**Kick-off: collaborative arm with gripper**

We need a six-axis collaborative arm with a parallel gripper for laboratories and small workshops that load instruments and move vials beside their staff. We sell through automation dealers, who install and repair our machines with hand tools. Any joint must therefore come out and go back without soldering. Plan for 3,000 arms a year.

What it must do:

- Carry 5 kg at the tool face over an 850 mm working radius.
- Turn every joint at 180°/s, and 360° either way from zero. The controller keeps the links apart.
- Weigh no more than 25 kg with gripper and 6 m supply cable, so that two people can lift it onto a bench.
- Sag no more than 30 mm at the tool face if power fails while the arm stands still.
- Measure contact at the tool face in all six directions.
- Grip vials by a 22 mm neck under a 30 mm cap, with 30 N from each side. A USB camera of 25 × 66 × 19 mm must see the fingertips.

What it must fit:

- The deck has four M8 threads on a 132 mm circle and two 8 mm dowels on the same circle.
- The tool face follows ISO 9409-1-50-4-M6, because dealers fit other tools.
- Our existing control box supplies 48 V and a serial bus through one cable. Allow 200 W in typical work.
- Up to the tool face the arm is sealed to IP54. The gripper need not be.

Dealers will sell the set at about €30,000, so parts and labour must stay near €9,000.

We are a machining and assembly firm for laboratory automation. We do not wind motors or make precision reducers, and our largest press gives 80 tonnes.

**Design reasoning**

**The shoulder decides the rest**

I start with the arm stretched level. My mass budget is 8.1 kg for the upper arm with the shoulder and elbow joints, 2.9 kg for the forearm, 3.0 kg for the wrists and 1.3 kg for gripper, adapter and camera. With 5 kg at the tool face, and the wrist at its worst angle, the shoulder holds 9.81 × (8.1 × 0.21 + 2.9 × 0.62 + 3.0 × 0.85 + 6.3 × 0.96), or about 120 N m. The first wrist joint has the load 141 mm from its axis, which is 7 N m, and about 11 N m with gripper and wrist.

Six joints each made to measure would be lightest, but they need six sets of castings, boards and spares. One size throughout is simplest. It fails on weight: the bought parts of a large joint weigh about 1.7 kg more than those of a small one, and three of them at 0.85 m add 43 N m to a shoulder that has none to spare. So I use two sizes, three of each: 125 N m continuous and 150 peak for base, shoulder and elbow, and 14 and 28 N m for the wrists. The cost aim points the same way, since the inside of each size is then made 9,000 times a year.

We buy the motors and reducers. A belt with a planetary gear is cheaper, but it brings backlash and blocks the middle of the joint, where I want the wires. I choose strain wave gears of 101 to 1 with built-in crossed rollers, and frameless 48 V motors. At 180°/s the motor turns at 30 × 101 = 3,030 rpm, and it is good for 3,100. The large motor gives 2.4 × 101 × 0.8 = 194 N m at the joint, so the gear's average rating of 140 N m is the limit there. The small one gives 0.42 × 101 × 0.7 = 30 N m against the 28 needed.

**Links that pass each other**

An elbow in a fork would keep both tubes in one plane, but they would collide early in the fold. I set the upper tube 137.8 mm beside the base axis and step the forearm back by 131.2 mm. The tubes, 86 and 75 mm across, then pass with 51 mm between them. Near the full fold other parts of the links still meet, and the controller has to prevent it.

The tubes are 6063-T6 extrusions with 3 mm walls, bored to 2.5 mm where the turned ends are bonded in. At 150 N m the upper tube sees about 11 MPa at that bored wall (150,000 / 13,300 mm³), and even three times that at the keyway stays below the alloy's fatigue strength, near 69 MPa. A dowel in a keyway clocks each end.

The joint housings are die-cast in A380. Slides from the cap side, the gear side and the port form the inside, so walls and bosses carry 1° or more of draft, and the seats of gear, stator and rear bearing are bored in one chucking. The second wrist needs a port 27 mm longer than the other two.

The elbow bend is hollow round a corner, and no straight slide can leave it. I cast it in A356 round a sand core and heat treat it to T6. Its wall is 4.5 mm, and 10 mm at the end under the forearm's flange, which takes the forearm's whole moment in bending.

**Standing still without power**

A disc brake strong enough to hold the shoulder directly would be large. I brake the motor shaft instead, ahead of the gear. A steel star, with eight arms in the large joints and four in the wrists, sits between two bronze washers on the shaft. In the large joints a 330 N wave spring presses it. When power fails, a small spring lifts a pin between the arms. The star slips at 330 × 0.2 × 2 faces × 15 mm = 2 N m, which is 200 N m at the joint: above the 120 N m to be held and just under the gear's 204 N m peak.

A star with four arms may turn up to 90° before one meets the pin, or 0.89° at the joint. With four arms everywhere, and shoulder, elbow and first wrist all at their worst, the tool face would drop 0.0156 × (958 + 533 + 141) = 25 mm before the pins catch, and up to 22 mm more while the shoulder's star slips. Eight arms halve both at the large joints, so the pins catch after 0.0078 × (958 + 533) + 0.0156 × 141 = 14 mm.

The stars then slip until the fall is stopped. At the shoulder the load puts 120 / 101 = 1.2 N m on the star, which leaves 0.8 N m for braking, so it may slip 45° × 1.2 / 0.8 = 68°. That is another 11 mm. The elbow holds 9.81 × (2.9 × 0.195 + 3.0 × 0.425 + 6.3 × 0.535) = 51 N m, or 0.5 N m at its star, which slips 45° × 0.5 / 1.5 = 15°. The first wrist's star bears 0.11 of its 0.36 N m and slips 90° × 0.11 / 0.25 = 40°. These two add about 2 mm, and friction in the gears saves a little.

**A full turn without slip rings**

Slip rings in six joints cost too much and wear. One power pair and one data pair run from board to board through hollow shafts instead. In each joint the four fine-stranded wires lie loose between two fixings, over 148 to 258 mm, and simply twist. I estimate that a full turn uses under four fifths of the twist they bear. An aluminium tube, turning with the output, keeps them off the fast shaft.

**Seams that a dealer can open**

Bolted flanges need screws all round and room for a key. On the large seams and the forearm I use V-flanges with radial teeth, drawn together by two clamp halves and two M4 screws. At 3 N m each screw pulls about 3 / (0.2 × 0.004) = 3.7 kN. The teeth carry the torque, and a dowel in place of one tooth allows only one position. The wrists are too slim for this, so they take six radial M3 screws, one of them 10° out of step. A stretched rubber ring covers every seam. Behind each cap the wires unplug, so a joint comes out as one unit.

**Tool end and hand**

The tool flange hangs on three 5 × 5 mm spokes of 7075-T6 with strain gauges. In a crash, lugs land on a ledge after 0.08 mm, and the flange meets it from the other side after 0.12 mm.

Compressed air would need a hose along the arm, so the gripper is electric. A 0.6 N m gear motor turns a pinion of 10 mm pitch radius between two racks, which gives 60 N, or 30 N on each finger. Both jaws run on one miniature rail. The fingers open to 45 mm between their blades and 29 mm between their toes, so a vial enters from the front with its cap above the toes. The 120° notches centre the neck, and the cap stays 1.7 mm off the blades. Fingers and adapter are printed in PETG, because dealers will want other shapes and a mould would fix them. Gripper and camera leads hang outside the arm, where the user must keep them from winding up.

**Building it**

Each joint is built on the bench: the brake pin's guide first, then stator, shaft, seal plate, gear and output flange from one side, then brake, board and encoders from the other. The arm goes together from the base upward. The tool end is finished with its gripper on the bench, where a straight driver reaches the adapter's screws, and then screwed to the last wrist. Caps go on after the wiring, so the plugs on all six drive boards stay in reach until then.

**Against the brief**

- *5 kg at 850 mm:* not shown yet. The shoulder's 120 of 125 N m rests on estimated masses, so the links must be weighed and, if need be, its limit raised towards the gear's 140. The wrist bears 11 of 14 N m, for a load centred on the tool face. More than about 75 mm beyond it, a full load overruns the wrist's continuous rating. The fingers hold by friction only 2 × 30 × 0.3 = 18 N, so heavy loads need another tool.
- *180°/s:* met on the motor's rating, with 2% in hand; to be tested under load.
- *360° either way:* met by the joints; the life of the twisted wires is to be tested. The outside leads of gripper and camera set tighter limits, still to be worked out for the controller.
- *25 kg:* met, at 21.9 kg with cable and gripper.
- *30 mm sag:* not shown yet. In the worst pose I reckon with 14 mm until the pins catch and 11 + 2 mm of slip, 27 mm in all. That assumes a friction of 0.2: at 0.18 it becomes 31 mm, and at 0.21 the star slips above the gear's peak. A second pin half a pitch off, with a weaker spring, has to be designed. A drop test has to show that this holds and that the pins catch in the narrow gaps between eight arms, also when power fails at 180°/s and one of the star's arms passes every 60 / (3,030 × 8) s = 2.5 ms. In that time the spring lifts the 4 g of pin and plunger only 0.4 mm, so the drives must slow the arm first; how they do it without supply is open.
- *Contact in six directions:* to be tested. A range of 50 N would suit light contact, but 5 kg plus gripper, 62 N, goes beyond it. The gauge amplifiers therefore have to be set for 100 N, which leaves 100 − 62 = 38 N for contact; whether the torque of a load held sideways stays in range, and whether a light touch still reads clearly, is to be tested.
- *Vials, 30 N:* not shown; the motor's rating gives 30 N before friction, and its current limit allows half as much again, but the heat of a long grip must be calculated.
- *Camera:* the sight line passes under the gripper, but the toes lie about 12° off the lens axis; the view is to be tested.
- *Deck and tool face:* met in size, with 8.5 and 8 mm holes on 132 mm and M6 on 50 mm. The buyer must confirm the dowels' angle, drawn midway between the screws.
- *48 V, 200 W:* voltage met for the arm, power to be tested. The gripper needs 24 V by its own lead; where that comes from must be agreed with the buyer.
- *IP54:* to be tested, once the base's open foot has a seal to the deck, which isn't in the model yet.
- *Joint exchange:* met by plugs, clamps and screws, with no soldering.
- *€9,000:* not costed; quotes for motors and reducers are needed first. Two joint sizes, shared castings, twisting wires and printed fingers serve it.

Two more weak spots remain. A crack at the elbow's forearm flange would drop forearm and load. With a wall of 8 mm under it, the flange would reach an estimated 51 MPa in the hardest moves, against a fatigue limit near 59. The wall is therefore 10 mm, which gives 51 × (8 / 10)² = 33 MPa for about 20 g more, and the elbow still goes on the fatigue rig first. The wrist brake slips at 36 N m, exactly the small gear's peak, with no margin; it needs a weaker spring.

design.py (build123d, millimetres) builds the pieces and their assembly, and ends with product, the parts list, where each made piece names the folder of its shop programs. Its other words: bodies: what moves as one, the first standing still; joins: how the copies of a body hold; joints: a tree, each at 0 in the pose drawn; stops: copies that meet at the end of a range; couples: gears, screws, belts and cables; followers: pushed along until they touch; springs: their two ends; cables: drawn only; order: each copy with the way it comes from, and how far; show: about six seconds of the product at work; stands: false if it is held, hung or bolted down; mounted: what a wall, door or bench holds; yearly: how many are made in a year; spec: the ratings, loads, sizes and flows of such a product; drives: what moves each axis; tools: tool points with their payload; harnesses: wires and cables with their ends, holds and runs, cut to length. Part 1 of 4:

FILE: design.py
"""Six-axis collaborative arm, 850 mm reach and 5 kg payload, with a parallel gripper."""
from functools import cache
from math import acos, asin, cos, degrees, hypot, pi, radians, sin, sqrt, tan

from build123d import *


# ---------------------------------------------------------------- axes and pose
SHOULDER_HEIGHT = 162.5
SHOULDER_OFFSET = 137.8  # upper tube beside axis 1
ELBOW_OFFSET = 131.2  # the forearm steps back
WRIST_OFFSET = 133.3  # axis 5 beside axis 1
UPPER_ARM, FOREARM = 425, 392.2
WRIST_1 = WRIST_OFFSET - SHOULDER_OFFSET + ELBOW_OFFSET
WRIST_2, WRIST_3 = 99.7, 99.6
CABLE_WAY = 7  # the main cable leaves the base at this angle
POSE = {"base": -57, "shoulder": -47, "elbow": -140, "wrist 1": -71, "wrist 2": 89, "wrist 3": -41}  # from the controller's zero
TRAVEL, SPEED, RATIO = 360, 180, 101  # 200 and 202 teeth, ring output

# ---------------------------------------------------------------- shop standards
PITCH = {2: 0.4, 3: 0.5, 4: 0.7, 6: 1, 8: 0.5, 12: 1, 16: 1.5}
CLEAR = {3: 3.4, 4: 4.5, 6: 6.6}
CAP_HEAD = {3: (5.5, 2.5), 4: (7, 3), 6: (10, 5)}  # ISO 4762: head and key
SUNK_HEAD, COUNTERSINK = 5.5, 6.3  # ISO 14581 M3, flush in a countersink to ISO 15065
DOWEL, DOWEL_IN, DOWEL_PLAY = (3, 8), 4, 0.02  # ISO 2338 m6, pressed this deep into an H7 hole; play in the mating hole
LEAD = 0.4  # lead-in chamfer
SLIP, BOND, TIGHT = 0.025, 0.05, 0.02  # on the radius: pilots; epoxy laps; press fits and seats with retaining compound
DRAFT, STOCK = tan(radians(1.3)), 0.5  # die castings
BOARD_T, PLATE_T = 1.6, 1.52

# ---------------------------------------------------------------- clamped seams
FLANK = tan(radians(30))  # of V-flanges and teeth
SEAM, BAND_T, BAND_PLAY = 13.4, 1.5, 0.2  # between two shoulders; the flat ring in it
BAND_STRETCH = 1.021  # a flat ring is drawn as moulded, with its bore under its seat; stretched on, it stands up to 1 proud
CLAMP_W, CLAMP_GAP, CLAMP_SEAT, CLAMP_BORE, CLAMP_THREAD = 10, 1, 5.5, 7.3, 12  # two M4 screws at 3 N m draw it with 3.7 kN, 140 MPa beside the seat
CLAMP_NICK = (IN / 4, 9.5)  # takes the feather edge off the counterbore's run-out: wide, its floor
HOLLOW_TIP, TOOTH_TIP = 2.6, 0.8  # rim thickness of the two flanges
HOLLOW_FACE = 6.1  # face of a hollowed flange beyond its shoulder
HOLLOW_DEEP, TOOTH_HIGH = 1.8, 1.5
KEY_HOLE, KEY_DEEP = 3.2, 4.5  # a dowel stands in place of one tooth; unless it finds this hole, the flanges do not enter the clamp
CLAMP_MID = (HOLLOW_TIP - TOOTH_TIP) / 2


class Clamp:
    def __init__(self, name, r, teeth):
        self.name, self.r, self.teeth = name, r, teeth
        self.land, self.screw, self.tip, self.neck, self.key, self.bore = r - BAND_T, r - 6.6, r - 11.2, r - 14.5, r - 17, r - 19.5
        self.tooth_angles = [k * 360 / teeth for k in range(1, teeth)]
        self.rise = (self.tip - self.neck) * FLANK


WIDE, NARROW = Clamp("Large", 58, 16), Clamp("Forearm", 47, 12)

# ---------------------------------------------------------------- screwed seams
LIP_IN, LIP_OUT, LIP_LONG, LIP_SCREW = 34.8, 37.5, 6.9, 3.2
WRIST_SEAM = 8
LIP_ANGLES = (30, 90, 150, 210, 270, 340)  # one screw is out of step, so that the seam closes in one position only

# ---------------------------------------------------------------- both joint sizes
PILOT, PILOT_FIT = 5, 0.004  # output flange in the gear ring: long, tight on the radius; m5 in H6 keeps the cam within 0.02 of run-out
HUB_WALL, HUB_STEP = 3, 1.5  # its hub for the cable tube, and the step under the front bearing
EDGE = 0.5  # the chamfer of a housing beside each flat ring
SEAL_PLATE_T, SEAL_PLATE_RIM, SEAL_PLATE_SUNK = 2, 3.4, 0.05  # shut in by the flexspline's brim
GREASE_CORD, GREASE_GROOVE = 1, (0.75, 1.4)  # an O-ring shuts each end of the gear's grease chamber; its groove: deep, wide
PLATE_GROOVE_Z, PILOT_GROOVE_Z = 1.6, 3.3  # round the seal plate and round the flange's pilot
SEAL_LIP, SEAL_TRACK, SEAL_FILLET = 1, 6, 0.8  # a lip above its seal's open face; the hardened width of shaft under it
WEAR_TIGHT = 0.1  # on the radius; the next link's clamp or lip keeps the wear ring from coming out
BEARING_FIT = 0.004  # on the radius: one ring of each bearing is tight by this, and the other slides
ABUTMENT = 2  # the housing's shoulder behind the rear bearing
FRICTION_T, FRICTION_PLAY, BACKING_T = 1.21, 0.1, 1  # the brake's friction washers and backing washer
KEYWAY_W, KEYWAY_PAST, KEYWAYS = 4, 0.3, (90, 270)  # in the rotor shaft, for the friction washers' tabs; at full width past the shoulder
TAB_CORNER = 0.3
WAVE_PRESS = 0.25  # a wave spring is drawn this far into what it presses on each side
TRACK_T, TRACK_GAP, READER, READER_IN = 2.5, 0.6, (4, 4, 1.6), 2.5  # encoders
TRACK_DISC, TRACK_HUB, TRACK_SCREW_Z, TRACK_SCREWS = 1.5, (3, 5), 3.25, (157, 247)  # the output ring's hub: wall, high; its set screws
BEARING_FLANGE = (0.75, 0.8)  # of the cable tube's bearing: proud, thick
PIN_D, PIN_PLAY, PIN_LONG, PIN_STEM, PIN_GAP, PIN_LIFT = 7, 0.1, 7, 2, 0.7, 2.5  # brake pin
PIN_POCKET, PIN_FLOOR, PIN_WAIST = (4.4, 5), 0.5, 3.3  # the star's arms pass the waist while the brake is off
GUIDE_D, GUIDE_LONG, GUIDE_SEAT, GUIDE_BOSS, GUIDE_WINDOW = 10, 17, 6.7, 7.5, 1.2  # carries the pin on both sides of the star
SPRING_D, SPRING_WIRE, SPRING_FREE, SPRING_COILS = 4, 0.25, 10, 6
SPRING_FITTED = PIN_POCKET[1] + PIN_FLOOR
SOLENOID_D, SOLENOID_H, PUSH_ROD = 11, 13, 5
SOLENOID_PULL = 0.8  # newtons across the open gap, on a pulse of 48 V; the spring gives 0.25 there and 0.56 with the pin down
STAR_TO_BOARD, STAR_ARM_W = 13, 5
POST_D, POST_THREAD, RIB_T = 7, 7, 4
PLATE_ARM, WINDOW, BUNDLE_R = 9, (12, 17.5), 2  # guard plates
TAB_W, TAB_L, TAB_HEAD, TAB_TIE = 4, 11.5, (6, 2), 7.5  # the wires are tied under its head, far from the joint
TAB_ROOT, TAB_FOOT = -BUNDLE_R - 2 * PLATE_T, 2 * PLATE_T  # where its bend starts and ends
GASKET_T, GASKET_W, GASKET_SQUEEZE = 3, 3.2, 1  # closed-cell foam
CAP_GAP, SKIRT_PLAY = 0.2, 0.3  # of the cap's skirt, which hides the gasket, above and beside the housing's rim
REBATE = GASKET_T - GASKET_SQUEEZE - CAP_GAP
CAP_WALL, CAP_RECESS = 2, 6.6
BEAD = [(1.8, 0), (1.72, 1.5), (1.35, 3), (0.4, 4.2), (-1.4, 5)]  # proud of the housing, above the rim
CAP_PAD = (12, 21)  # raised pad on the tall side of a wrist cap: wide, high
MOTOR_WAY, AXIS_WAY = -90, 105  # where the motor's and the hollow shaft's wires are plugged
PORT_WAY, NOTCH_W = 32, 14  # the port's wires come up beside a standoff and are tied to it
BUS_SOCKETS = {"port power": (0, -1), "port data": (0, 1), "axis power": (AXIS_WAY, -1), "axis data": (AXIS_WAY, 1)}  # J1 to J4


class Joint:
    """z runs along the axis to the cap and x through the side port, from where the two axes cross.

    A wave spring is: bore, outside, strip, fitted height, waves, nested turns, free height, newtons as fitted.
    The gear's thrust toward the cap goes through the rear bearing into the housing's shoulder; the other way it stays under the preload.
    """

    def __init__(self):
        self.amps = round(self.rated / RATIO / self.gear_efficiency / self.per_amp, 1)
        self.floor = self.seat + self.floor_t
        self.stack_top = self.stack_z + self.stack
        self.deck_top = self.deck + self.wall
        self.front_z = self.ring_z + PILOT - self.front[2]
        self.preload_z = self.front_z - self.preload[3]
        self.hub_z = self.face - self.hub_out
        self.rear_top = self.rear_z + self.rear[2]
        self.seal_z = self.seat + SEAL_PLATE_T - 1 - self.shaft_seal[2]
        self.star_z = self.hub_top + 2
        self.brake_z = self.star_z - FRICTION_T
        self.spring_z = self.star_z + self.star_t + FRICTION_T
        self.clip_z = self.spring_z + self.brake_spring[3] + BACKING_T
        self.board_z = self.star_z + STAR_TO_BOARD
        self.board_top = self.board_z + BOARD_T
        self.track_z = self.board_z - READER[2] - TRACK_GAP - TRACK_T
        self.out_track_z = self.board_top + READER[2] + TRACK_GAP
        self.tube_top = self.out_track_z + TRACK_HUB[1]
        self.steady_z = self.board_top + BEARING_FLANGE[1] - self.steady[2]
        self.journal_z = self.steady_z - 1
        self.plate_z = self.board_top + self.lower_post
        self.pin_z = self.star_z - PIN_GAP - PIN_LONG
        self.gear_angles = [self.gear_first + k * 360 / self.gear_screws for k in range(self.gear_screws)]
        self.out_angles = [self.out_first + k * 360 / self.out_screws for k in range(self.out_screws)]
        self.post_tops = {a: self.plate_z + (PLATE_T + up if up else 0) for a, up in self.posts.items()}


class Large(Joint):
    name, size, rated, peak = "Large", 25, 125, 150
    gear_average, gear_peak = 140, 204  # its thrust is 120 N at the joint's peak
    motor_torque, per_amp, gear_efficiency = 2.4, 0.16, 0.8
    brake_spring = (25.3, 35, 0.3, 2.3, 3, 5, 4.6, 330)  # the star slips at 2 N m, 200 N m at the joint
    keyway_floor = 11  # from the axis
    r, foot, port, wall = 58, -62.2, 62.2, 3.5
    waist, crotch, blend = 1, 3, 20  # of the port where it flows into the barrel
    rim, rim_tilt, crown, crown_tilt = 37, 21, 69, 7
    cap_rows = [(58, 0), (57.7, 0.19), (57.2, 0.38), (56.5, 0.56), (55, 0.72), (52, 0.83), (47, 0.895), (40, 0.93), (31, 0.96), (20, 0.984), (7, 1)]
    face = port + HOLLOW_FACE - SHOULDER_OFFSET
    band_r, wear_t = WIDE.land, 3
    gear_r, gear_z, brim_t, seat, floor_t = 55, -52, 3, -29.5, 6.5
    gear_circle, gear_screws, gear_first, m, gear_screw_l = 51, 12, 0, 4, 30
    ring_r, ring_z, pilot_r, tooth_r, roller, cam_w = 42.5, -61.4, 33.5, 32, 4, 9
    out_circle, out_screws, out_first, out_screw_l = 38.5, 16, 11.25, 10
    front, rear, rear_z = (25, 37, 7), (30, 42, 7), 6  # bearings 6805 and 6806
    preload, clip, hub_out = (31, 36.6, 0.4, 1.6, 4, 2, 2.8, 180), (23.9, 1.2, 3, 4.4), 8
    steady = (17, 23, 4)  # bearing F6703 centres the cable tube in the board
    shaft_seal, out_seal = (32, 42, 5), (85, 92, 4.5)
    shaft_bore, cam_bore, collar_d, tube = 20, 28, 37.6, (19.05, 14.05, 17)
    stator_d, gap_d, rotor_bore, stack, stack_z, coil_t, coil_rim, poles = 85, 56, 35, 23, -21, 5.5, 2.2, 16
    deck, hub_top, lead_r, lead_hole = 9.5, 17, 37.5, 9
    star_t, star_root, star_arms, pin_r, pin_way, track_r, guard_r = 1.9, 20, 8, 34, 180, 19, 21
    board_r, notch_r, plug_r, plug_apart, plug, motor_plug = 53, 42, 30, 5, "VH", "MR30"
    rail = "+48V"  # the net that passes through its board
    post_r, posts, lower_post, cap_boss, cap_screw_l = 48.5, {45: 8, 135: 0, 225: 0, 315: 8}, 12, 7, 12


class Small(Joint):
    name, size, rated, peak = "Small", 14, 14, 28
    gear_average, gear_peak = 14, 36  # its thrust is 40 N at the joint's peak
    motor_torque, per_amp, gear_efficiency = 0.42, 0.14, 0.7
    brake_spring = (17.2, 24, 0.15, 1.5, 3, 5, 3.7, 85)  # the star slips at 0.36 N m, 36 N m at the joint
    keyway_floor = 7.55  # from the axis
    r, foot, port, wall = 38.5, -46, 45.7, 2.5
    waist, crotch, blend = 0.6, 4, 15
    rim, rim_tilt, crown, crown_tilt = 24.5, 22, 58, 2
    cap_rows = [(38.5, 0), (38.2, 0.18), (37.8, 0.36), (37.3, 0.54), (36.2, 0.71), (33.6, 0.83), (29.5, 0.9), (24, 0.94), (18, 0.968), (11, 0.989), (4, 1)]
    face = port - WRIST_2
    band_r, wear_t = LIP_OUT, 0.9
    gear_r, gear_z, brim_t, seat, floor_t = 35, -38, 2.5, -23.5, 5.5
    gear_circle, gear_screws, gear_first, m, gear_screw_l = 32, 8, 22.5, 3, 20
    ring_r, ring_z, pilot_r, tooth_r, roller, cam_w = 25, -47, 19, 18, 2.8, 6.3
    out_circle, out_screws, out_first, out_screw_l = 22, 8, 0, 8
    front, rear, rear_z = (17, 26, 5), (20, 32, 7), 2  # bearings 6803 and 6804
    preload, clip, hub_out = (21, 25.6, 0.3, 1.3, 3, 2, 2.6, 65), (16.2, 1, 2.3, 3.8), 4
    steady = (12, 18, 4)  # bearing F6701 centres the cable tube in the board
    shaft_seal, out_seal = (22, 28, 4), (50, 56, 3.5)
    shaft_bore, cam_bore, collar_d, tube = 13.5, 19, 28, (12.7, 9.7, 12)
    stator_d, gap_d, rotor_bore, stack, stack_z, coil_t, coil_rim, poles = 50, 35, 26, 14, -16.5, 4, 1.6, 20
    deck, hub_top, lead_r, lead_hole = 3.5, 12, 22, 7
    star_t, star_root, star_arms, pin_r, pin_way, track_r, guard_r = 1.52, 14, 4, 23.5, 225, 15, 15
    board_r, notch_r, plug_r, plug_apart, plug, motor_plug = 34, 27.5, 20.5, 4, "Nano-Fit", "XH"
    rail = "INLET"  # passes through its board ahead of the fuse
    post_r, posts, lower_post, cap_boss, cap_screw_l = 29.5, {54: 12, 180: 8, 306: 12}, 8, 2, 6


LARGE, SMALL = Large(), Small()
LONG_PORT = WRIST_1 + SMALL.face  # of wrist 2
AIR_GAP, MAGNET_OVER, SLOTS = 0.6, 2, 18  # motors

# ---------------------------------------------------------------- base, tubes and elbow
BASE_R, BASE_FOOT, BASE_CONE = 74.5, 21, 79
BASE_FACE = SHOULDER_HEIGHT + LARGE.face
BASE_ROOM, BASE_ROOM_HIGH = 52, 72
BOLT_R, BOLT_D, BOLT_ANGLES = 66, 8.5, range(45, 360, 90)  # four M8 on 132
DOWEL_D, DOWEL_DEEP, DOWEL_ANGLES = 8, 9, (90, 270)
POCKET_Z, POCKET_NOSE, POCKET_AT, POCKET_SPREAD = 27, 8.5, BOLT_R, 50  # the nose clears an ISO 7089 M8 washer
EARTH_R, EARTH_WAY, EARTH_POCKET, EARTH_THREAD, EARTH_LUG = 60, -22, (12.7, 7), 11, 0.8  # the earth screw, in a pocket under the foot: wide, deep
GLAND_Z, GLAND_FLAT, GLAND_SPOT, GLAND_LONG, MAIN_CABLE = 11, 73.5, 20.5, 34, 9
UPPER_R, FOREARM_R = 43, 37.5
TUBE_WALL, LAP_WALL, SPIGOT = 3, 2.5, 20  # bored and bonded laps
LAP_KEY_Z, LAP_KEY_PROUD, LAP_KEYWAY = 4, 1, (3.03, 1.4, 6.5)  # a dowel clocks each end in a keyway: wide, deep, long
UPPER_FLARE, FOREARM_FLARE = 26, 23  # from a toothed face to its tube
BEND_X = 60  # the elbow's shoulder toward the forearm
BEND_Z = ELBOW_OFFSET + LARGE.face - HOLLOW_FACE
BEND_WALL = 4.5
BEND_END_WALL = {WIDE: BEND_WALL, NARROW: 10}  # under each flange; the narrow one takes the forearm's whole moment in bending
TIE_MOUNT, TIE_MOUNT_ROOF = (9.5, 9.5, 4.5), 1  # bonded into the elbow's mouth
END_BORE, FOREARM_KEY = 29, 180  # forearm end; the angle between the forearm's two keyways
UPPER_TUBE = UPPER_ARM - 2 * (LARGE.port + HOLLOW_FACE + UPPER_FLARE)
FOREARM_TUBE = FOREARM - BEND_X - HOLLOW_FACE - FOREARM_FLARE - SMALL.port - WRIST_SEAM

# ---------------------------------------------------------------- tool end; z = 0 is the face to ISO 9409-1-50-4-M6
TOOL_R, TOOL_PROUD, TOOL_CIRCLE, TOOL_RECESS, TOOL_PIN = 31.5, 6.5, 25, (31.5, 6.2), (6, 6.2)
TOOL_THREAD, TOOL_CORE = 8, 10  # blind, so that they do not pass the seal
SENSOR_TOP = WRIST_3 + SMALL.face
TOOL_T, TOOL_GAP, TOOL_HUB, TOOL_PILOT = 11, 0.3, 12, 4
ORING_Z, ORING, ORING_GROOVE = 8.7, (61, 1.5), (30.6, 2)
SENSOR_BORE, LEDGE_R, SEAT_R, FLEXURE_Z, FLEXURE_T = 30.5, 14, 22, 16.5, 5
# Overload stop: the body's ledge lies between the tool flange and the flexure's lugs. It bears from 15 N m on, and keeps the spokes elastic to 110 N m.
STOP_BELOW, STOP_ABOVE = 0.12, 0.08  # its two gaps, each within 0.02, on bare faces
LUG_R, SPOKE_SLOT, WINDOW_FILLET, LUG_FILLET = 17.2, 5.5, 2.6, 0.6  # a lug stands out from the hub between each two spokes
RIM_SINK = (6.2, 1.8)  # the rim screws' heads lie sunk, 1.35 under the board's uncut leads
FLEXURE_RIM, SPOKE_W, SPOKES = 21, 5, (60, 180, 300)
RIM_CIRCLE, HUB_CIRCLE, RIM_SCREWS, BOARD_SCREWS = 26, 8, range(30, 360, 60), (0, 120, 240)
HUB_SCREWS = range(0, 360, 60)
HUB_DOWEL_R, HUB_DOWELS, RIM_DOWELS = 9, (30, 150, 210), (15, 135)  # they carry the torque, and fit in one position only
SPACER, TOOL_BOARD_R, FOIL_T = 3, 30, 0.2
FOIL_SLOT = (-22, 4, 16)  # in the tool board: x, long, wide
TOOL_BOARD_Z = FLEXURE_Z + FLEXURE_T + SPACER
TOOL_SOCKETS = {"power": (22.5, -10.5), "data": (15.5, -8), "gauges": (-15, 0), "tool": (11, 9)}  # on the board
TOOL_TIE, TOOL_TIE_WAY, TIE_SLOT, TIE_SLOT_AT = (5, -22), -10, (3.4, 1.6), 2.4  # two slots in it take the tie of the arm's wires
TOOL_PINS = {"TOOL_A": "white", "TOOL_B": "brown", "IN_1": "green", "IN_0": "yellow", "TOOL_24V": "grey", "OUT_1": "pink", "OUT_0": "blue", "GND": "red"}
SOCKET_Z, SOCKET_FLAT, SOCKET_FLAT_W = 31, 34, 17

# ---------------------------------------------------------------- gripper; x is its front and y the stroke
GRIPPER_TURN = -22
ADAPTER_T, ADAPTER_R, ADAPTER_EARS, EAR_R, ADAPTER_BACK = 15, 41, (31.5, 29), 7, 52
ADAPTER_BEVEL, EAR_SINK = 1.5, 2
ADAPTER_WEB, WASHER = 6, (6.4, 12, 1.6)  # ISO 7089 M6
BOX_X, BOX_Y, SHELL_Z, BED_Z = 38, 52, -111, -121
SHELL_WALL, CORNER, CORNER_SCREW, LID_T, INNER_R = 2.2, 8, 5.2, 6, 3.5
EYE, EYE_Y, EYE_Z = (11, 6), 17, -76
FIELD, FIELD_Z, FIELD_DEEP, FIELD_R = (36, 28), -70, 0.4, 2.5
CREASE_W, CREASE_L, CREASE_AT, CREASE_Z = IN / 16, 12, (44.5, 35.5), -62.5  # a short crease runs toward each corner of the front
SILL_L, SILL_Z, DIMPLE_D, DIMPLE_Z = 40, -107, 9, -35
CHANNEL_X, CHANNEL_Z, BED_BEVEL = 21, -115, 2
BED_PLAY, BED_SINK, JAW_THREAD, INLET_HOLE = 0.3, (6, 4), 7, 12.2
RAIL_Z, WEB_Z, RAIL_L, RAIL_HOLES, WELL_Y = -107, -102, 96, (-30, -10, 10, 30), 48.5  # miniature rail 9
CARRIAGE, CARRIAGE_HOLES, CARRIAGE_Y = (20, 28.9, 10), (15, 10), 34
JAW_X, JAW_Y, JAW_T, HORN_X, HORN_Y = 20, (22, 49), 6, 11, 41.5
JAW_SINK = 0.5  # its screws sit this deep, and take 2.5 of the carriage's 3 of thread
FENCE = 3  # the rack lies against this shoulder of the horn
RAIL_DOWELS, RAIL_DOWEL_PROUD = [(-6, 20), (-6, -20)], 1.6  # the rail is set against them
JAW_Z = RAIL_Z - CARRIAGE[2] - JAW_T
MODULE, PINION_TEETH, BACKLASH, RACK_TEETH = 1, 20, 0.1, 14
RACK_W, RACK_T = 3 / 8 * IN, IN / 4  # drawn flat bar
PINION_R, RACK_Z, RACK_SCREWS = MODULE * PINION_TEETH / 2, WEB_Z + 1, [(15, 25.5), (15, 36)]
RACK_START, RACK_BACK = -1.5 * pi * MODULE, PINION_R - MODULE + RACK_W
PINION_HUB, PINION_HIGH, SET_SCREW_Z = 14, 12.5, 9.5
MOTOR_D, MOTOR_L, MOTOR_BOSS, MOTOR_CIRCLE, MOTOR_SHAFT, MOTOR_FLAT = 32, 61, 16, 13, 6, 2.5
BRIDGE_POSTS, BRIDGE_POST_L, BRIDGE_T = (27, 32), 15, 1.9
BRIDGE_Z = WEB_Z + BRIDGE_POST_L
BRIDGE_DOWEL, BRIDGE_DOWEL_IN, BRIDGE_DOWELS = (4, 24), 6, [(27, 10), (-27, -10)]  # they centre the pinion between the racks
BRIDGE_DOWEL_PLAYS = (DOWEL_PLAY, 0.2)  # the first dowel places the bridge, and the second only keeps it from turning
GRIPPER_BOARD, GRIPPER_BOARD_UP = (63, 23), 8
GRIPPER_SOCKETS = {"inlet": (-14, 6.5), "motor": (14, 7)}  # on the board
INLET_PINS = {"SUPPLY": "brown", "BUS_A": "white", "GND": "blue", "BUS_B": "black"}
GEAR_MOTOR_PINS = {"M1": "red", "M2": "white", "GND": "black", "+3V3": "blue", "STEP_A": "yellow", "STEP_B": "green"}
FINGER_Y, FINGER_ROOT, FINGER_T, FOOT_X, FOOT_T, FOOT_END = 22.5, 12, 7, 21, 8, 50
TOE, TOE_T, TOE_FILLET = 8, 4, 1.5
FINGER_KNEE, FINGER_TIP, FINGER_FRONT, FINGER_BACK = -185, -194, 94, 42
FINGER_SCREWS = [(x, y) for x in (-14, 14) for y in (38, 45.5)]
VIAL_R, NOTCH_PROUD, NOTCH_ANGLE = 11, 4, 120  # a neck of 22 lies on both flanks of each notch, and its cap of 30 stays 1.7 off the blades
GRIP_TORQUE = 0.6  # 30 N on each finger; the bridge's current limit allows half as much again
STROKE = FINGER_Y - TOE
PLUG_AT, PLUG_WAY, PLUG_L = (-112, 1, -79), 132, 54  # where the lead's M12 pair hangs
INLET_Y, INLET_Z, PIGTAIL_D, COUPLER_L = -33, -76, 4.4, 31
CAMERA, CAMERA_X, CAMERA_Z, CAMERA_TILT = (25, 66, 19), -66, -103, 45
BRACKET_W, BRACKET_FOOT, BRACKET_END, BRACKET_SCREW_Y = 36, 16, 7, 11  # bent from the bridge's sheet
BRACKET_ARM = (-BOX_X - CAMERA_X) / cos(radians(CAMERA_TILT)) + CAMERA[2] / 2 * tan(radians(CAMERA_TILT))
BRACKET_Z = CAMERA_Z + CAMERA[2] / 2 * cos(radians(CAMERA_TILT)) + BRACKET_ARM * sin(radians(CAMERA_TILT))

UP = (Align.CENTER, Align.CENTER, Align.MIN)
OUTWARD = (Align.MIN, Align.CENTER)
FLIP = Rot(180, 0, 0)


# ================================================================ sketches and tools that pieces share
def polar(r, angle, z=0):
    return r * cos(radians(angle)), r * sin(radians(angle)), z


def circle_of(r, angles, z=0):
    return [polar(r, a, z) for a in angles]


def four(x, y, z=0):
    return [(x, y, z), (-x, y, z), (-x, -y, z), (x, -y, z)]


def along_x(x):
    """A frame on the x axis whose z points along it."""
    return Location(Plane((x, 0, 0), (0, 0, 1), (1, 0, 0)))


def radial(r, z, angles=LIP_ANGLES):
    return [Rot(0, 0, a) * Pos(0, 0, z) * along_x(r) for a in angles]


def outline(profile):
    """Corners (r, z), (r, z, chamfer) or (r, z, -radius) as a chain of (point, middle of the arc that leads to it)."""
    chain = []
    for before, corner, after in zip(profile[-1:] + profile, profile, profile[1:] + profile[:1]):
        p, size = Vector(corner[:2]), corner[2] if len(corner) > 2 else 0
        a, b = ((Vector(q[:2]) - p).normalized() for q in (before, after))
        if size > 0:
            chain += [(p + a * size, None), (p + b * size, None)]
        elif size < 0:
            half = acos(a.dot(b)) / 2
            leg = -size / tan(half)
            chain += [(p + a * leg, None), (p + b * leg, p + (a + b).normalized() * (size - size / sin(half)))]
        else:
            chain.append((p, None))
    return chain


def section(profile, plane=Plane.XZ):
    """The sketch of a profile; on XZ it is the half section of a round piece."""
    chain = outline(profile)
    with BuildSketch(plane) as sketch:
        with BuildLine():
            for (start, _), (end, middle) in zip(chain[-1:] + chain, chain):
                Line(start, end) if middle is None else ThreePointArc(start, middle, end)
        make_face()
    return sketch.sketch


def ring(inner, outer, low, high, edge=0):
    return [(inner, low, edge), (outer, low, edge), (outer, high, edge), (inner, high, edge)]


def turned(profile):
    with BuildPart() as part:
        revolve(section(profile), Axis.Z)
    return part.part


def drilled(d, depth, head=0, head_depth=0):
    """A hole down from z = 0, with a counterbore if one is given."""
    mouth = [(d / 2, -head_depth), (head / 2, -head_depth), (head / 2, 0)] if head else [(d / 2, 0)]
    return turned([(0, 0), (0, -depth), (d / 2, -depth), *mouth])


def tapped(m, depth):
    """A blind thread, with its core hole three pitches deeper."""
    return drilled(m - PITCH[m], depth + 3 * PITCH[m], m, depth)


def reamed(d, depth, under=1):
    """A blind reamed hole, with its drilled hole a little deeper."""
    return drilled(d - 0.2, depth + under, d, depth)


def countersunk(depth, run_out=0):
    cone = (COUNTERSINK - CLEAR[3]) / 2
    return turned([(0, run_out), (0, -depth), (CLEAR[3] / 2, -depth), (CLEAR[3] / 2, -cone), (COUNTERSINK / 2 + run_out, run_out)])


def hollow_flange(c, face):
    """The outside of a hollowed V-flange, from its shoulder up to its face."""
    return [(c.neck, face - HOLLOW_FACE), (c.neck, face - HOLLOW_TIP - c.rise), (c.tip, face - HOLLOW_TIP), (c.tip, face)]


def tooth_flange(c, face):
    """A toothed V-flange that looks down, from its bore round to its neck, with the ring that the teeth are cut from."""
    return [(c.bore, face - TOOTH_HIGH), (c.tip, face - TOOTH_HIGH), (c.tip, face + TOOTH_TIP), (c.neck, face + TOOTH_TIP + c.rise)]


@cache
def hollows(c):
    """Radial V-grooves below z = 0."""
    half = (HOLLOW_DEEP + 0.2) / FLANK
    with BuildPart() as grooves:
        for a in c.tooth_angles:
            plane = Plane(Rot(0, 0, a) * Plane.YZ.offset(c.bore - 2).location)
            extrude(section([(0, -HOLLOW_DEEP), (half, 0.2), (-half, 0.2)], plane), c.tip - c.bore + 3)
    return grooves.part


def key_seat(c):
    return Pos(c.key, 0) * reamed(DOWEL[0], DOWEL_IN)


def key_hole(c):
    return Pos(c.key, 0) * FLIP * drilled(KEY_HOLE, KEY_DEEP)


@cache
def tooth_gaps(c):
    with BuildPart() as gaps:
        revolve(section(ring(c.bore - 1, c.tip + 0.5, -TOOTH_HIGH - 0.1, 0)), Axis.Z)
        add(hollows(c), mode=Mode.SUBTRACT)
    return gaps.part


# ================================================================ joint housings
def slanted(z, slope):
    return Plane((0, 0, z), (1, 0, slope), (-slope, 0, 1))


def rim_plane(j):
    """The housing's sloping rim."""
    return slanted(j.rim, tan(radians(j.rim_tilt))).offset(-CAP_GAP)


@cache
def port_neck(j):
    """The side port, lofted from a saddle on the barrel to the round shoulder: tight in the crotch, soft on the flanks."""
    rows, count = [[] for _ in range(11)], 48
    for k in range(count):
        s, c = sin(2 * pi * k / count), -cos(2 * pi * k / count)
        y, z = ((j.r - j.waist * s * s) * v for v in (s, c))
        width = j.crotch + (j.blend - j.crotch) * s * s
        saddle = Vector(polar(j.r - 0.1, degrees(asin(y / j.r) + 0.45 * width * s / j.r), z + width * c))
        crease, shoulder = Vector(sqrt(j.r**2 - y * y), y, z), Vector(j.port, j.r * s, j.r * c)
        straight = crease + (shoulder - crease) * min(width / (shoulder - crease).length, 0.8)
        blend = [saddle * (1 - t) ** 2 + crease * 2 * t * (1 - t) + straight * t * t for t in (i / 6 for i in range(7))]
        for row, point in zip(rows, blend + [straight + (shoulder - straight) * (i / 4) for i in range(1, 5)]):
            row.append(point)
    rows.insert(0, [Vector(-1, 0.7 * p.Y, 0.7 * p.Z) for p in rows[-1]])
    wires = [Wire([Edge.make_spline(row, periodic=True, parameters=list(range(count + 1)))]) for row in rows]
    return Solid(Shell([*Shell.make_loft(wires[1:]).faces(), *Shell.make_loft(wires[:2], True).faces(), Face(wires[0]), Face(wires[-1])]))


@cache
def housing_skin(j, port):
    """The T-shaped outside as cast."""
    with BuildPart() as skin:
        with Locations(Location((0, 0, j.foot - 5), (0, 0, 180))):
            Cylinder(j.r, 3 * j.r, align=UP)
        add(port_neck(j))
        if port > j.port:
            extrude(port_neck(j).faces().sort_by(Axis.X)[-1], port - j.port, dir=(1, 0, 0))
        split(bisect_by=rim_plane(j), keep=Keep.BOTTOM)
        split(bisect_by=Plane.XY.offset(j.foot - STOCK))
    return skin.part


def port_stub(j, port):
    """What the port's flange or lip is turned from."""
    r, long = (WIDE.tip, HOLLOW_FACE) if j is LARGE else (LIP_OUT, LIP_LONG)
    with BuildPart() as stub:
        with Locations(along_x(port)):
            Cone(r + 0.3 + long * DRAFT, r + 0.3, long + STOCK, align=UP)
    return stub.part


def barrel_inside(j, z):
    return j.gear_circle + j.m / 2 + 0.9 + (z - j.floor) * DRAFT


@cache
def board_posts(j):
    low = j.floor - 1
    high = j.board_z + STOCK - low
    with BuildPart() as posts:
        with Locations(*circle_of(j.post_r, j.posts, low)):
            Cone(POST_D / 2 + high * DRAFT * 0.8, POST_D / 2, high, align=UP)
    return posts.part


@cache
def cap_side_room(j):
    """What the die's slide from the cap side leaves hollow: it forms the motor's wall, the posts and the brake pin's boss."""
    top, motor_wall, hub = j.crown + 10, j.stator_d / 2 + j.wall, j.rear[1] / 2 + j.wall
    with BuildPart() as room:
        revolve(section([(0, j.hub_top), (hub - 0.3, j.hub_top, -0.8), (hub, j.deck_top, -1), (motor_wall, j.deck_top, -2),
                         (motor_wall + (j.deck_top - j.floor) * DRAFT, j.floor, -1), (barrel_inside(j, j.floor), j.floor, -0.8),
                         (barrel_inside(j, top), top), (0, top)]), Axis.Z)
        add(board_posts(j), mode=Mode.SUBTRACT)
        low = j.floor - 1
        with Locations(polar(j.pin_r, j.pin_way, low)):
            high = j.pin_z + GUIDE_SEAT - low
            Cone(GUIDE_BOSS + high * DRAFT, GUIDE_BOSS, high, align=UP, mode=Mode.SUBTRACT)
        with Locations(polar(j.pin_r, j.pin_way, j.pin_z)):
            cored = GUIDE_D / 2 - STOCK
            Cone(cored, cored + (GUIDE_SEAT + 1) * DRAFT, GUIDE_SEAT + 1, align=UP)
        crest = j.deck_top - 2.5
        root = RIB_T / 2 + (crest - low) * DRAFT
        for a in j.posts:
            plane = Plane(Rot(0, 0, a) * Plane.YZ.offset(j.post_r).location)
            extrude(section([(-root, low), (root, low), (RIB_T / 2, crest), (-RIB_T / 2, crest)], plane), 10, mode=Mode.SUBTRACT)
    return room.part


@cache
def gear_side_room(j):
    """What the slide from the gear side leaves hollow."""
    mouth, seat = j.foot - 2, j.seat - STOCK
    gear, motor, bearing = j.gear_r - 0.25, j.stator_d / 2 - 0.25, j.rear[1] / 2 - 0.3
    hub, lip = j.rear[1] / 2 + j.wall, j.rear[1] / 2 - ABUTMENT - 0.3
    return turned([(0, mouth), (gear, mouth), (gear - (seat - mouth) * DRAFT, seat, -0.8), (motor, seat),
                   (motor - (j.deck - seat) * DRAFT, j.deck, -1), (hub, j.deck, -0.8), (hub - 0.3, j.rear_z), (bearing, j.rear_z),
                   (bearing - 0.4, j.rear_top - STOCK, -0.8), (lip, j.rear_top - STOCK), (lip - 0.2, j.hub_top), (0, j.hub_top)])


@cache
def port_room(j, port):
    """What the slide from the port leaves hollow: the wires' window, and on large joints ribbed pockets round the flange."""
    bore, mouth = (WIDE.bore - 0.3 if j is LARGE else LIP_IN - 1.3), port + 9
    with BuildPart() as room:
        with Locations(along_x(j.r / 4)):
            Cone(bore - (mouth - j.r / 4) * DRAFT, bore, mouth - j.r / 4, align=UP)
        revolve(section([(0, j.foot), (j.r - 0.7, j.foot), (j.r - 0.7, j.floor + 2), (barrel_inside(j, j.floor + 2), j.floor + 2),
                         (barrel_inside(j, j.crown), j.crown), (0, j.crown)]), Axis.Z, mode=Mode.SUBTRACT)
        if j is LARGE:
            with BuildPart():
                deep, inner, outer = j.r / 2, WIDE.tip + 0.3 + HOLLOW_FACE * DRAFT, j.r - 2.6
                lean = (port - deep) * DRAFT
                with Locations(along_x(0)):
                    add(turned([(inner + lean, deep, -1), (outer - lean - 0.4, deep, -1), (outer, port), (inner, port)]))
                Cylinder(j.r - 0.3, 3 * j.r, rotation=(0, 0, 180), mode=Mode.SUBTRACT)
                for a in (-25, 25):
                    rib = section([(deep - 1, -1.2 - lean), (port + 1, -1.2), (port + 1, 1.2), (deep - 1, 1.2 + lean)], Plane.XZ.rotated((a, 0, 0)))
                    extrude(rib, j.r, both=True, mode=Mode.SUBTRACT)
    return room.part


@cache
def housing_casting(j, port):
    with BuildPart() as casting:
        add(housing_skin(j, port))
        add([port_stub(j, port), board_posts(j)])
        for room in (cap_side_room(j), gear_side_room(j), port_room(j, port)):
            add(room, mode=Mode.SUBTRACT)
    return casting.part


def seal_plate_r(j):
    return j.stator_d / 2 + j.wall - 0.5


def housing_seats(j):
    """Seats of gear, seal plate, stator and rear bearing, bored in one chucking."""
    plate, stator, bearing, lip = seal_plate_r(j), j.stator_d / 2 + SLIP, j.rear[1] / 2 + BEARING_FIT, j.rear[1] / 2 - ABUTMENT
    return [(j.gear_r + LEAD, j.foot), (j.gear_r, j.foot + LEAD), (j.gear_r, j.seat), (plate, j.seat, 0.3), (plate, j.seat + SEAL_PLATE_RIM),
            (stator, j.seat + SEAL_PLATE_RIM, LEAD), (stator, j.stack_top), (bearing + LEAD, j.stack_top), (bearing + LEAD, j.rear_z),
            (bearing, j.rear_z + LEAD), (bearing, j.rear_top), (lip, j.rear_top), (lip, j.hub_top + 0.5)]


def port_outside(j, port):
    return hollow_flange(WIDE, port + HOLLOW_FACE) if j is LARGE else [(LIP_OUT, port), (LIP_OUT, port + LIP_LONG)]


def port_inside(j, port):
    if j is LARGE:
        return [(WIDE.bore, port + HOLLOW_FACE, LEAD), (WIDE.bore, port - 1), (WIDE.bore - 2, port - 3)]
    return [(LIP_IN, port + LIP_LONG, LEAD), (LIP_IN, port), (LIP_IN - 3, port)]


def make_housing(j, port):
    with BuildPart() as housing:
        add(housing_casting(j, port))
        revolve(section([(0, j.foot - 2), (j.r + EDGE, j.foot - 2), (j.r + EDGE, j.foot + 2 * EDGE), (j.r - EDGE, j.foot),
                         *housing_seats(j), (0, j.hub_top + 0.5)]), Axis.Z, mode=Mode.SUBTRACT)
        inside, beyond = port_inside(j, port), port_outside(j, port)[-1][0] + 0.7
        with Locations(along_x(0)):
            add(turned([(0, inside[-1][1]), *inside[::-1], *port_outside(j, port)[::-1], (beyond, port), (beyond, port + 10), (0, port + 10)]), mode=Mode.SUBTRACT)
            add(turned([(j.r - EDGE - 0.1, port + 0.1), (j.r + EDGE, port - 2 * EDGE), (j.r + EDGE, port + 0.1)]), mode=Mode.SUBTRACT)
        if j is LARGE:
            with Locations(along_x(port + HOLLOW_FACE)):
                add([hollows(WIDE), key_seat(WIDE)], mode=Mode.SUBTRACT)
        else:
            with Locations(*[along_x(port) * spot for spot in radial(LIP_OUT, LIP_SCREW)]):
                add(countersunk(3.2, 1.5), mode=Mode.SUBTRACT)
        with Locations(*circle_of(j.gear_circle, j.gear_angles, j.seat)):
            Cylinder(j.m / 2, j.floor_t + 0.1, align=UP, mode=Mode.SUBTRACT)
        with Locations(*circle_of(j.post_r, j.posts, j.board_z)):
            Cylinder(POST_D / 2 + 0.3, 2, align=UP, mode=Mode.SUBTRACT)
            add(tapped(3, POST_THREAD), mode=Mode.SUBTRACT)
        with Locations(polar(j.pin_r, j.pin_way, j.pin_z + GUIDE_SEAT)):
            add(reamed(GUIDE_D, GUIDE_SEAT, PIN_FLOOR), mode=Mode.SUBTRACT)
        with Locations(polar(j.lead_r, MOTOR_WAY, j.deck - 2)):  # the motor's leads
            Cylinder(j.lead_hole / 2, j.wall + 2.1, align=UP, mode=Mode.SUBTRACT)
    return housing.part


def make_large_housing():
    return make_housing(LARGE, LARGE.port)


def make_small_housing():
    return make_housing(SMALL, SMALL.port)


def make_long_housing():
    return make_housing(SMALL, LONG_PORT)


# ================================================================ caps and rings
def oval(r, z, slope):
    """A sloping section of an upright round body."""
    return slanted(z, slope).location * Face(Wire([Edge.make_ellipse(r * hypot(1, slope), r)]))


@cache
def cap_dome(j, wall=0):
    """The cap's body, or what lies a wall inside it. Its sections tilt less and less from the rim up to the crown."""
    low, high, rise = tan(radians(j.rim_tilt)), tan(radians(j.crown_tilt)), j.crown - j.rim
    rows, sections = j.cap_rows, []
    for before, (r, h), after in zip(rows[:1] + rows, rows, rows[1:] + rows[-1:]):
        normal = Vector((after[1] - before[1]) * rise, before[0] - after[0]).normalized() * wall
        sections.append(oval(r - normal.X, j.rim + h * rise - (normal.Y if h else wall / 2), low + h * (high - low)))
    with BuildPart() as dome:
        loft(sections, ruled=wall > 0)
    return dome.part


@cache
def cap_outside(j):
    slope = tan(radians(j.rim_tilt))
    with BuildPart() as cap:
        add(cap_dome(j))
        loft([oval(j.r + proud, j.rim + up, slope) for proud, up in BEAD])
        if j is SMALL:
            foot, half = j.rim - slope * j.r + 2, CAP_PAD[0] / 2
            with BuildPart():
                extrude(section([(-half - 0.5, foot), (half + 0.5, foot), (half, foot + CAP_PAD[1]), (-half, foot + CAP_PAD[1])], Plane.YZ.offset(3 - j.r)), -5)
                with Locations((0, 0, foot)):
                    Cone(j.r + 0.6, j.r - 0.2, CAP_PAD[1], align=UP, mode=Mode.INTERSECT)
        with Locations(*[polar(j.post_r, a, top + j.cap_boss) for a, top in j.post_tops.items()]):
            Cone(CAP_RECESS / 2, CAP_RECESS / 2 + 0.7, 20, align=UP, mode=Mode.SUBTRACT)
    return cap.part


@cache
def cap_inside(j):
    with BuildPart() as room:
        add(cap_dome(j, CAP_WALL))
        well, under = CAP_RECESS / 2 + 1.4, j.cap_boss - CAP_WALL
        stem = [(3.2, 0), (3.3, under)] if under else []
        with Locations(*[polar(j.post_r, a, top) for a, top in j.post_tops.items()]):
            add(turned([(0, 0), *stem, (well, under), (well + 0.8, 30), (0, 30)]), mode=Mode.SUBTRACT)
    return room.part


def gasket_plane(j):
    """The free gasket's underside; its top sticks in the cap's rebate."""
    tilt = radians(j.rim_tilt)
    return slanted(j.rim + REBATE / cos(tilt), tan(tilt)).offset(-GASKET_T)


def cap_rebate(j):
    tilt = radians(j.rim_tilt)
    with BuildPart() as rebate:
        loft([oval(j.r + SKIRT_PLAY + 0.1, j.rim - 1, tan(tilt)), oval(j.r + SKIRT_PLAY, j.rim + REBATE / cos(tilt), tan(tilt))])
    return rebate.part


def cap_holes(j):
    with BuildPart() as holes:
        with Locations(*[polar(j.post_r, a, top) for a, top in j.post_tops.items()]):
            Cone(CLEAR[3] / 2 + 0.02 * j.cap_boss, CLEAR[3] / 2, j.cap_boss, align=UP)
    return holes.part


def make_cap(j):
    with BuildPart() as cap:
        add(cap_outside(j))
        add(cap_inside(j), mode=Mode.SUBTRACT)
        add(cap_rebate(j), mode=Mode.SUBTRACT)
        add(cap_holes(j), mode=Mode.SUBTRACT)
    return cap.part


def make_cap_gasket(j):
    tilt = radians(j.rim_tilt)
    lean = REBATE * tan(tilt) / 2  # its square-cut edge stands askew in the skirt
    long, wide = (j.r + SKIRT_PLAY) / cos(tilt) - lean, j.r + SKIRT_PLAY / 2
    with BuildPart() as gasket:
        with BuildSketch():
            with Locations((-lean, 0)):
                Ellipse(long, wide)
                Ellipse(long - GASKET_W, wide - GASKET_W, mode=Mode.SUBTRACT)
        extrude(amount=GASKET_T)
    return gasket.part


def flat_ring_profile(c=None):
    inner, outer, seam = (c.land, c.r, SEAM) if c else (LIP_OUT, SMALL.r, WRIST_SEAM)
    return ring(round(2 * inner / BAND_STRETCH, 1) / 2, outer, BAND_PLAY, seam - BAND_PLAY)


def make_flat_ring(c=None):
    return turned(flat_ring_profile(c))


def wear_ring_profile(j):
    bore, sleeve, land = j.gear_r - 1.4, j.gear_r + WEAR_TIGHT, j.band_r - BOND
    return [(bore, -j.wear_t), (land, -j.wear_t), (land, 0), (sleeve, 0), (sleeve, 3, LEAD), (bore, 3)]


def make_wear_ring(j):
    return turned(wear_ring_profile(j))


def clamp_profile(c):
    bore, root, half = c.neck + 0.5, c.tip + 0.5, (HOLLOW_TIP + TOOTH_TIP) / 2
    mouth, floor = (half + (c.tip - r) * FLANK for r in (bore, root))
    return [(bore, -CLAMP_W / 2), (c.land, -CLAMP_W / 2), (c.land, CLAMP_W / 2), (bore, CLAMP_W / 2),
            (bore, mouth), (root, floor), (root, -floor), (bore, -mouth)]


def make_clamp_half(c):
    """Both halves of a pair are alike: one end seats a screw's head, the other is tapped."""
    with BuildPart() as half:
        revolve(section(clamp_profile(c)), Axis.Z)
        split(bisect_by=Plane((0, CLAMP_GAP / 2, 0), z_dir=(0, 1, 0)))
        with Locations(Location((c.screw, CLAMP_SEAT, 0), (-90, 0, 0))):
            Cylinder(CLAMP_BORE / 2, c.r, align=UP, mode=Mode.SUBTRACT)
            Cylinder(CLEAR[4] / 2, 2 * CLAMP_SEAT, mode=Mode.SUBTRACT)
        with Locations((c.screw, CLAMP_NICK[1], 0)):
            Box(c.r, c.r, CLAMP_NICK[0], align=(Align.MIN, Align.MIN, Align.CENTER), mode=Mode.SUBTRACT)
        with Locations(Location((-c.screw, CLAMP_GAP / 2, 0), (90, 0, 0))):
            add(tapped(4, CLAMP_THREAD), mode=Mode.SUBTRACT)
    return half.part


# ================================================================ inside a joint
def grease_groove(r, z):
    """The corners of an O-ring's groove, going up a round of radius r."""
    floor, below, above = r - GREASE_GROOVE[0], z - GREASE_GROOVE[1] / 2, z + GREASE_GROOVE[1] / 2
    return [(r, below), (floor, below), (floor, above), (r, above)]


def grease_o_ring(r):
    return int(2 * (r - GREASE_GROOVE[0])), GREASE_CORD

def output_flange_profile(j):
    tube, pilot, bearing = j.tube[2] / 2, j.pilot_r + PILOT_FIT, j.front[1] / 2 + BEARING_FIT
    if j is LARGE:
        rim = [(WIDE.bore, j.face), *tooth_flange(WIDE, j.face), (WIDE.neck, j.ring_z, LEAD)]
    else:
        rim = [(LIP_IN - SLIP, j.face, LEAD), (LIP_IN - SLIP, j.face + LIP_LONG - 0.1, 0.3), (j.ring_r + 2, j.face + LIP_LONG - 0.1), (j.ring_r + 1.4, j.ring_z)]
    return [(tube, j.hub_z, 0.3), (tube + HUB_WALL, j.hub_z, LEAD), (tube + HUB_WALL, j.face - HUB_STEP), (bearing + HUB_WALL, j.face - HUB_STEP),
            (bearing + HUB_WALL, j.face), *rim, (pilot, j.ring_z), *grease_groove(pilot, j.ring_z + PILOT_GROOVE_Z),
            (pilot, j.ring_z + PILOT, LEAD), (bearing, j.ring_z + PILOT, LEAD), (bearing, j.preload_z), (tube, j.preload_z, 0.15)]


def make_output_flange(j):
    with BuildPart() as flange:
        revolve(section(output_flange_profile(j)), Axis.Z)
        with Locations(*[Pos(p) * FLIP for p in circle_of(j.out_circle, j.out_angles, j.face)]):
            add(drilled(CLEAR[j.m], j.ring_z - j.face, CAP_HEAD[j.m][0] + 0.5, j.m + 0.3), mode=Mode.SUBTRACT)
        if j is LARGE:
            with Locations((0, 0, j.face)):
                add(tooth_gaps(WIDE), mode=Mode.SUBTRACT)
                add(key_hole(WIDE), mode=Mode.SUBTRACT)
        else:
            with Locations(*radial(LIP_IN, j.face + LIP_SCREW)):
                add(tapped(3, 6.5), mode=Mode.SUBTRACT)
    return flange.part


def rotor_shaft_profile(j):
    bore, front, cam, seal, rear = j.shaft_bore / 2, j.front[0] / 2 + BEARING_FIT, j.cam_bore / 2 + TIGHT, j.shaft_seal[0] / 2, j.rear[0] / 2 + BEARING_FIT
    rotor, collar, brake = j.rotor_bore / 2 - TIGHT, j.collar_d / 2, j.front[0] / 2 - SLIP
    cam_top, rotor_z, top = j.ring_z + PILOT + 1 + j.cam_w, j.stack_z - MAGNET_OVER, j.track_z + TRACK_T
    groove, groove_top = j.clip[0] / 2, j.clip_z + j.clip[1]
    return [(bore, j.front_z, 0.3), (front, j.front_z, LEAD), (front, j.ring_z + PILOT), (cam, j.ring_z + PILOT, 0.3), (cam, cam_top),
            (seal, cam_top, 0.6), (seal, rotor_z - 2, -SEAL_FILLET), (collar, rotor_z - 2, 0.3), (collar, rotor_z), (rotor, rotor_z),
            (rotor, j.rear_z - 1, LEAD), (rear + 1.5, j.rear_z - 1), (rear + 1.5, j.rear_z), (rear, j.rear_z), (rear, j.brake_z, 0.3),
            (brake, j.brake_z), (brake, j.clip_z - 0.1), (groove, j.clip_z - 0.1), (groove, groove_top), (brake, groove_top),
            (brake, top, 0.3), (bore, top, 0.3)]


def make_rotor_shaft(j):
    low, top = j.brake_z - KEYWAY_PAST, j.track_z + TRACK_T
    with BuildPart() as shaft:
        revolve(section(rotor_shaft_profile(j)), Axis.Z)
        for floor in radial(j.keyway_floor, (low + top) / 2, KEYWAYS):
            with BuildSketch(Plane(floor)):
                SlotCenterToCenter(top - low, KEYWAY_W)
            extrude(amount=j.rear[0] / 2, mode=Mode.SUBTRACT)
    return shaft.part


def cable_tube_profile(j):
    """Pressed into the output flange; its far end slides in the board's bearing. Both mouths are rounded for the wires."""
    outer, bore, seat = (d / 2 for d in j.tube)
    journal, neck = seat - 2 * BEARING_FIT, j.journal_z
    return [(bore, j.hub_z, -0.8), (seat + TIGHT, j.hub_z, 0.3), (seat + TIGHT, j.preload_z), (outer, j.preload_z), (outer, neck),
            (journal, neck), (journal, j.tube_top, 0.3), (bore, j.tube_top, -0.6)]


def make_cable_tube(j):
    return turned(cable_tube_profile(j))


def seal_plate_profile(j):
    seal, low, rim = j.shaft_seal[1] / 2, SEAL_PLATE_T - 1 - j.shaft_seal[2], seal_plate_r(j) - SLIP
    hole, collar = j.shaft_seal[0] / 2 + 1, j.stator_d / 2 - 0.5
    return [(seal, low, LEAD), (seal + 2, low, LEAD), (seal + 2, SEAL_PLATE_SUNK, -0.5), (rim, SEAL_PLATE_SUNK), *grease_groove(rim, PLATE_GROOVE_Z),
            (rim, SEAL_PLATE_RIM, 0.3), (collar, SEAL_PLATE_RIM), (collar, SEAL_PLATE_T), (hole, SEAL_PLATE_T),
            (hole, SEAL_PLATE_T - 1), (seal, SEAL_PLATE_T - 1)]


def make_seal_plate(j):
    return turned(seal_plate_profile(j))


def star_sketch(j):
    tip = j.pin_r - PIN_STEM / 2 - PIN_GAP
    with BuildSketch() as star:
        Circle(j.star_root)
        with PolarLocations(0, j.star_arms):
            Rectangle(tip, STAR_ARM_W, align=OUTWARD)
        fillet(star.vertices().filter_by(lambda v: hypot(v.X, v.Y) < tip - 1), 3)
        fillet(star.vertices().filter_by(lambda v: hypot(v.X, v.Y) > tip), 1)
    return star.sketch


def make_brake_star(j):
    with BuildPart() as star:
        extrude(star_sketch(j), j.star_t)
        Hole(j.front[0] / 2 + 0.1)
    return star.part


def make_friction_washer(j):
    """Its two tabs turn it with the shaft, so that the brake slips on the star's faces only."""
    bore, tip = j.front[0] / 2 + FRICTION_PLAY, j.keyway_floor + FRICTION_PLAY
    with BuildSketch() as hole:
        Circle(bore)
        with PolarLocations(tip, len(KEYWAYS), KEYWAYS[0]):
            Rectangle(bore, KEYWAY_W - 2 * FRICTION_PLAY, align=OUTWARD, mode=Mode.SUBTRACT)
        fillet(hole.vertices().filter_by(lambda v: abs(v.Y) > 1), TAB_CORNER)
    with BuildPart() as washer:
        Cylinder(j.brake_spring[1] / 2, FRICTION_T, align=UP)
        extrude(hole.sketch, FRICTION_T, mode=Mode.SUBTRACT)
    return washer.part


def brake_pin_profile():
    r, stem, pocket = (PIN_D - PIN_PLAY) / 2, PIN_STEM / 2, PIN_POCKET[0] / 2
    top = PIN_LONG + PIN_GAP + STAR_TO_BOARD + BOARD_T - PUSH_ROD - PIN_LIFT
    return [(pocket, 0), (r, 0, 0.3), (r, PIN_LONG), (stem, PIN_LONG), (stem, PIN_LONG + PIN_WAIST), (r, PIN_LONG + PIN_WAIST),
            (r, top, 0.3), (0, top), (0, PIN_POCKET[1]), (pocket, PIN_POCKET[1])]


def make_brake_pin():
    return turned(brake_pin_profile())


def pin_guide_profile():
    return ring(PIN_D / 2, GUIDE_D / 2 + TIGHT, 0, GUIDE_LONG, 0.3)


def make_pin_guide():
    """A bush with a window on the side of the star."""
    with BuildPart() as guide:
        revolve(section(pin_guide_profile()), Axis.Z)
        with Locations((-GUIDE_WINDOW, 0, PIN_LONG)):
            Box(GUIDE_D, 2 * GUIDE_D, PIN_WAIST, align=(Align.MAX, Align.CENTER, Align.MIN), mode=Mode.SUBTRACT)
    return guide.part


def make_pin_spring():
    return turned(ring(SPRING_D / 2 - SPRING_WIRE, SPRING_D / 2, 0, SPRING_FITTED))


def plate_posts(j):
    return [a for a, up in j.posts.items() if up]


def guard_plate_sketch(j):
    hub = j.guard_r
    with BuildSketch() as plate:
        Circle(hub)
        for a in plate_posts(j):
            with Locations(polar(j.post_r / 2, a)):
                SlotCenterToCenter(j.post_r, PLATE_ARM, rotation=a)
        fillet(plate.vertices().filter_by(lambda v: hypot(v.X, v.Y) < hub + 1 and abs(v.Y) > 1), 2)
    return plate.sketch


def plate_window():
    with BuildSketch() as window:
        with Locations((0, TAB_ROOT - 1)):
            RectangleRounded(*WINDOW, 1.5, align=(Align.CENTER, Align.MIN))
    return window.sketch


def tab_profile(root, end):
    side = [(TAB_W / 2, root), (TAB_W / 2, end - TAB_HEAD[1]), (TAB_HEAD[0] / 2, end - TAB_HEAD[1], -0.8), (TAB_HEAD[0] / 2, end, -0.8)]
    return side + [(-x, *rest) for x, *rest in side[::-1]]


def guard_plate_blank(j):
    with BuildPart() as plate:
        extrude(guard_plate_sketch(j), PLATE_T)
        extrude(plate_window(), PLATE_T, mode=Mode.SUBTRACT)
        with Locations(*circle_of(j.post_r, plate_posts(j))):
            Hole(CLEAR[3] / 2)
    return plate.part


def make_guard_plate(j):
    """Keeps the wires off the encoder; they are tied to the tab that is bent up out of its window."""
    with BuildPart() as plate:
        add(guard_plate_blank(j))
        front, rear = -BUNDLE_R, -BUNDLE_R - PLATE_T
        knee = [(TAB_ROOT - 1, 0), (front, 0, -2 * PLATE_T), (front, TAB_FOOT + 1), (rear, TAB_FOOT + 1), (rear, PLATE_T, -PLATE_T), (TAB_ROOT - 1, PLATE_T)]
        extrude(section(knee, Plane.YZ), TAB_W / 2, both=True)
        extrude(section(tab_profile(TAB_FOOT, TAB_FOOT + TAB_L), Plane.XZ.offset(BUNDLE_R)), PLATE_T, dir=(0, -1, 0))
    return plate.part


def socket_at(j, way, side):
    return tuple((Rot(0, 0, way) * Pos(j.plug_r, side * j.plug_apart)).position)


def drive_board_sketch(j):
    with BuildSketch() as board:
        Circle(j.board_r)
        for way in (PORT_WAY, MOTOR_WAY):  # the wires from the port and from the motor pass here
            with Locations(Rot(0, 0, way) * Pos(j.notch_r, 0)):
                RectangleRounded(20, NOTCH_W, 2, align=OUTWARD, mode=Mode.SUBTRACT)
        Circle(j.steady[1] / 2 + BOND, mode=Mode.SUBTRACT)
    return board.sketch


def make_drive_board(j):
    with BuildPart() as board:
        extrude(drive_board_sketch(j), BOARD_T)
        with Locations(*circle_of(j.post_r, j.posts), polar(j.pin_r, j.pin_way)):
            Hole(3.2 / 2)
    return board.part


# ================================================================ bought parts of a joint
def race_z(j):
    return j.seat - j.brim_t - j.roller - 2


def make_gear_outer_ring(j):
    bore, top, race, seal = j.ring_r + 0.3, j.seat - j.brim_t, race_z(j), j.out_seal
    with BuildPart() as outer:
        revolve(section([(seal[1] / 2, j.gear_z), (j.gear_r - TIGHT, j.gear_z), (j.gear_r - TIGHT, top), (bore, top), (bore, race + j.roller + 0.3),
                         (j.ring_r - j.roller, race), (bore, race - j.roller - 0.3), (bore, j.gear_z + seal[2]), (seal[1] / 2, j.gear_z + seal[2])]), Axis.Z)
        with Locations(*circle_of(j.gear_circle, j.gear_angles, top)):
            Hole(CLEAR[j.m] / 2)
    return outer.part


def out_thread(j):
    return j.out_screw_l - (j.ring_z - j.face - j.m - 0.3) + 1


def make_gear_output_ring(j):
    top, race, teeth_top = j.seat - j.brim_t - 0.7, race_z(j), j.ring_z + PILOT + j.cam_w + 2
    with BuildPart() as output:
        revolve(section([(j.pilot_r, j.ring_z, LEAD), (j.ring_r, j.ring_z, LEAD), (j.ring_r, race - j.roller - BOND), (j.ring_r - j.roller - BOND, race),
                         (j.ring_r, race + j.roller + BOND), (j.ring_r, top), (j.tooth_r + 1, top), (j.tooth_r + 1, teeth_top), (j.tooth_r, teeth_top),
                         (j.tooth_r, j.ring_z + PILOT + 0.3), (j.pilot_r, j.ring_z + PILOT + 0.3)]), Axis.Z)
        with Locations(*circle_of(j.out_circle, j.out_angles, j.ring_z)):
            Cylinder(j.m / 2, out_thread(j), align=UP, mode=Mode.SUBTRACT)
    return output.part
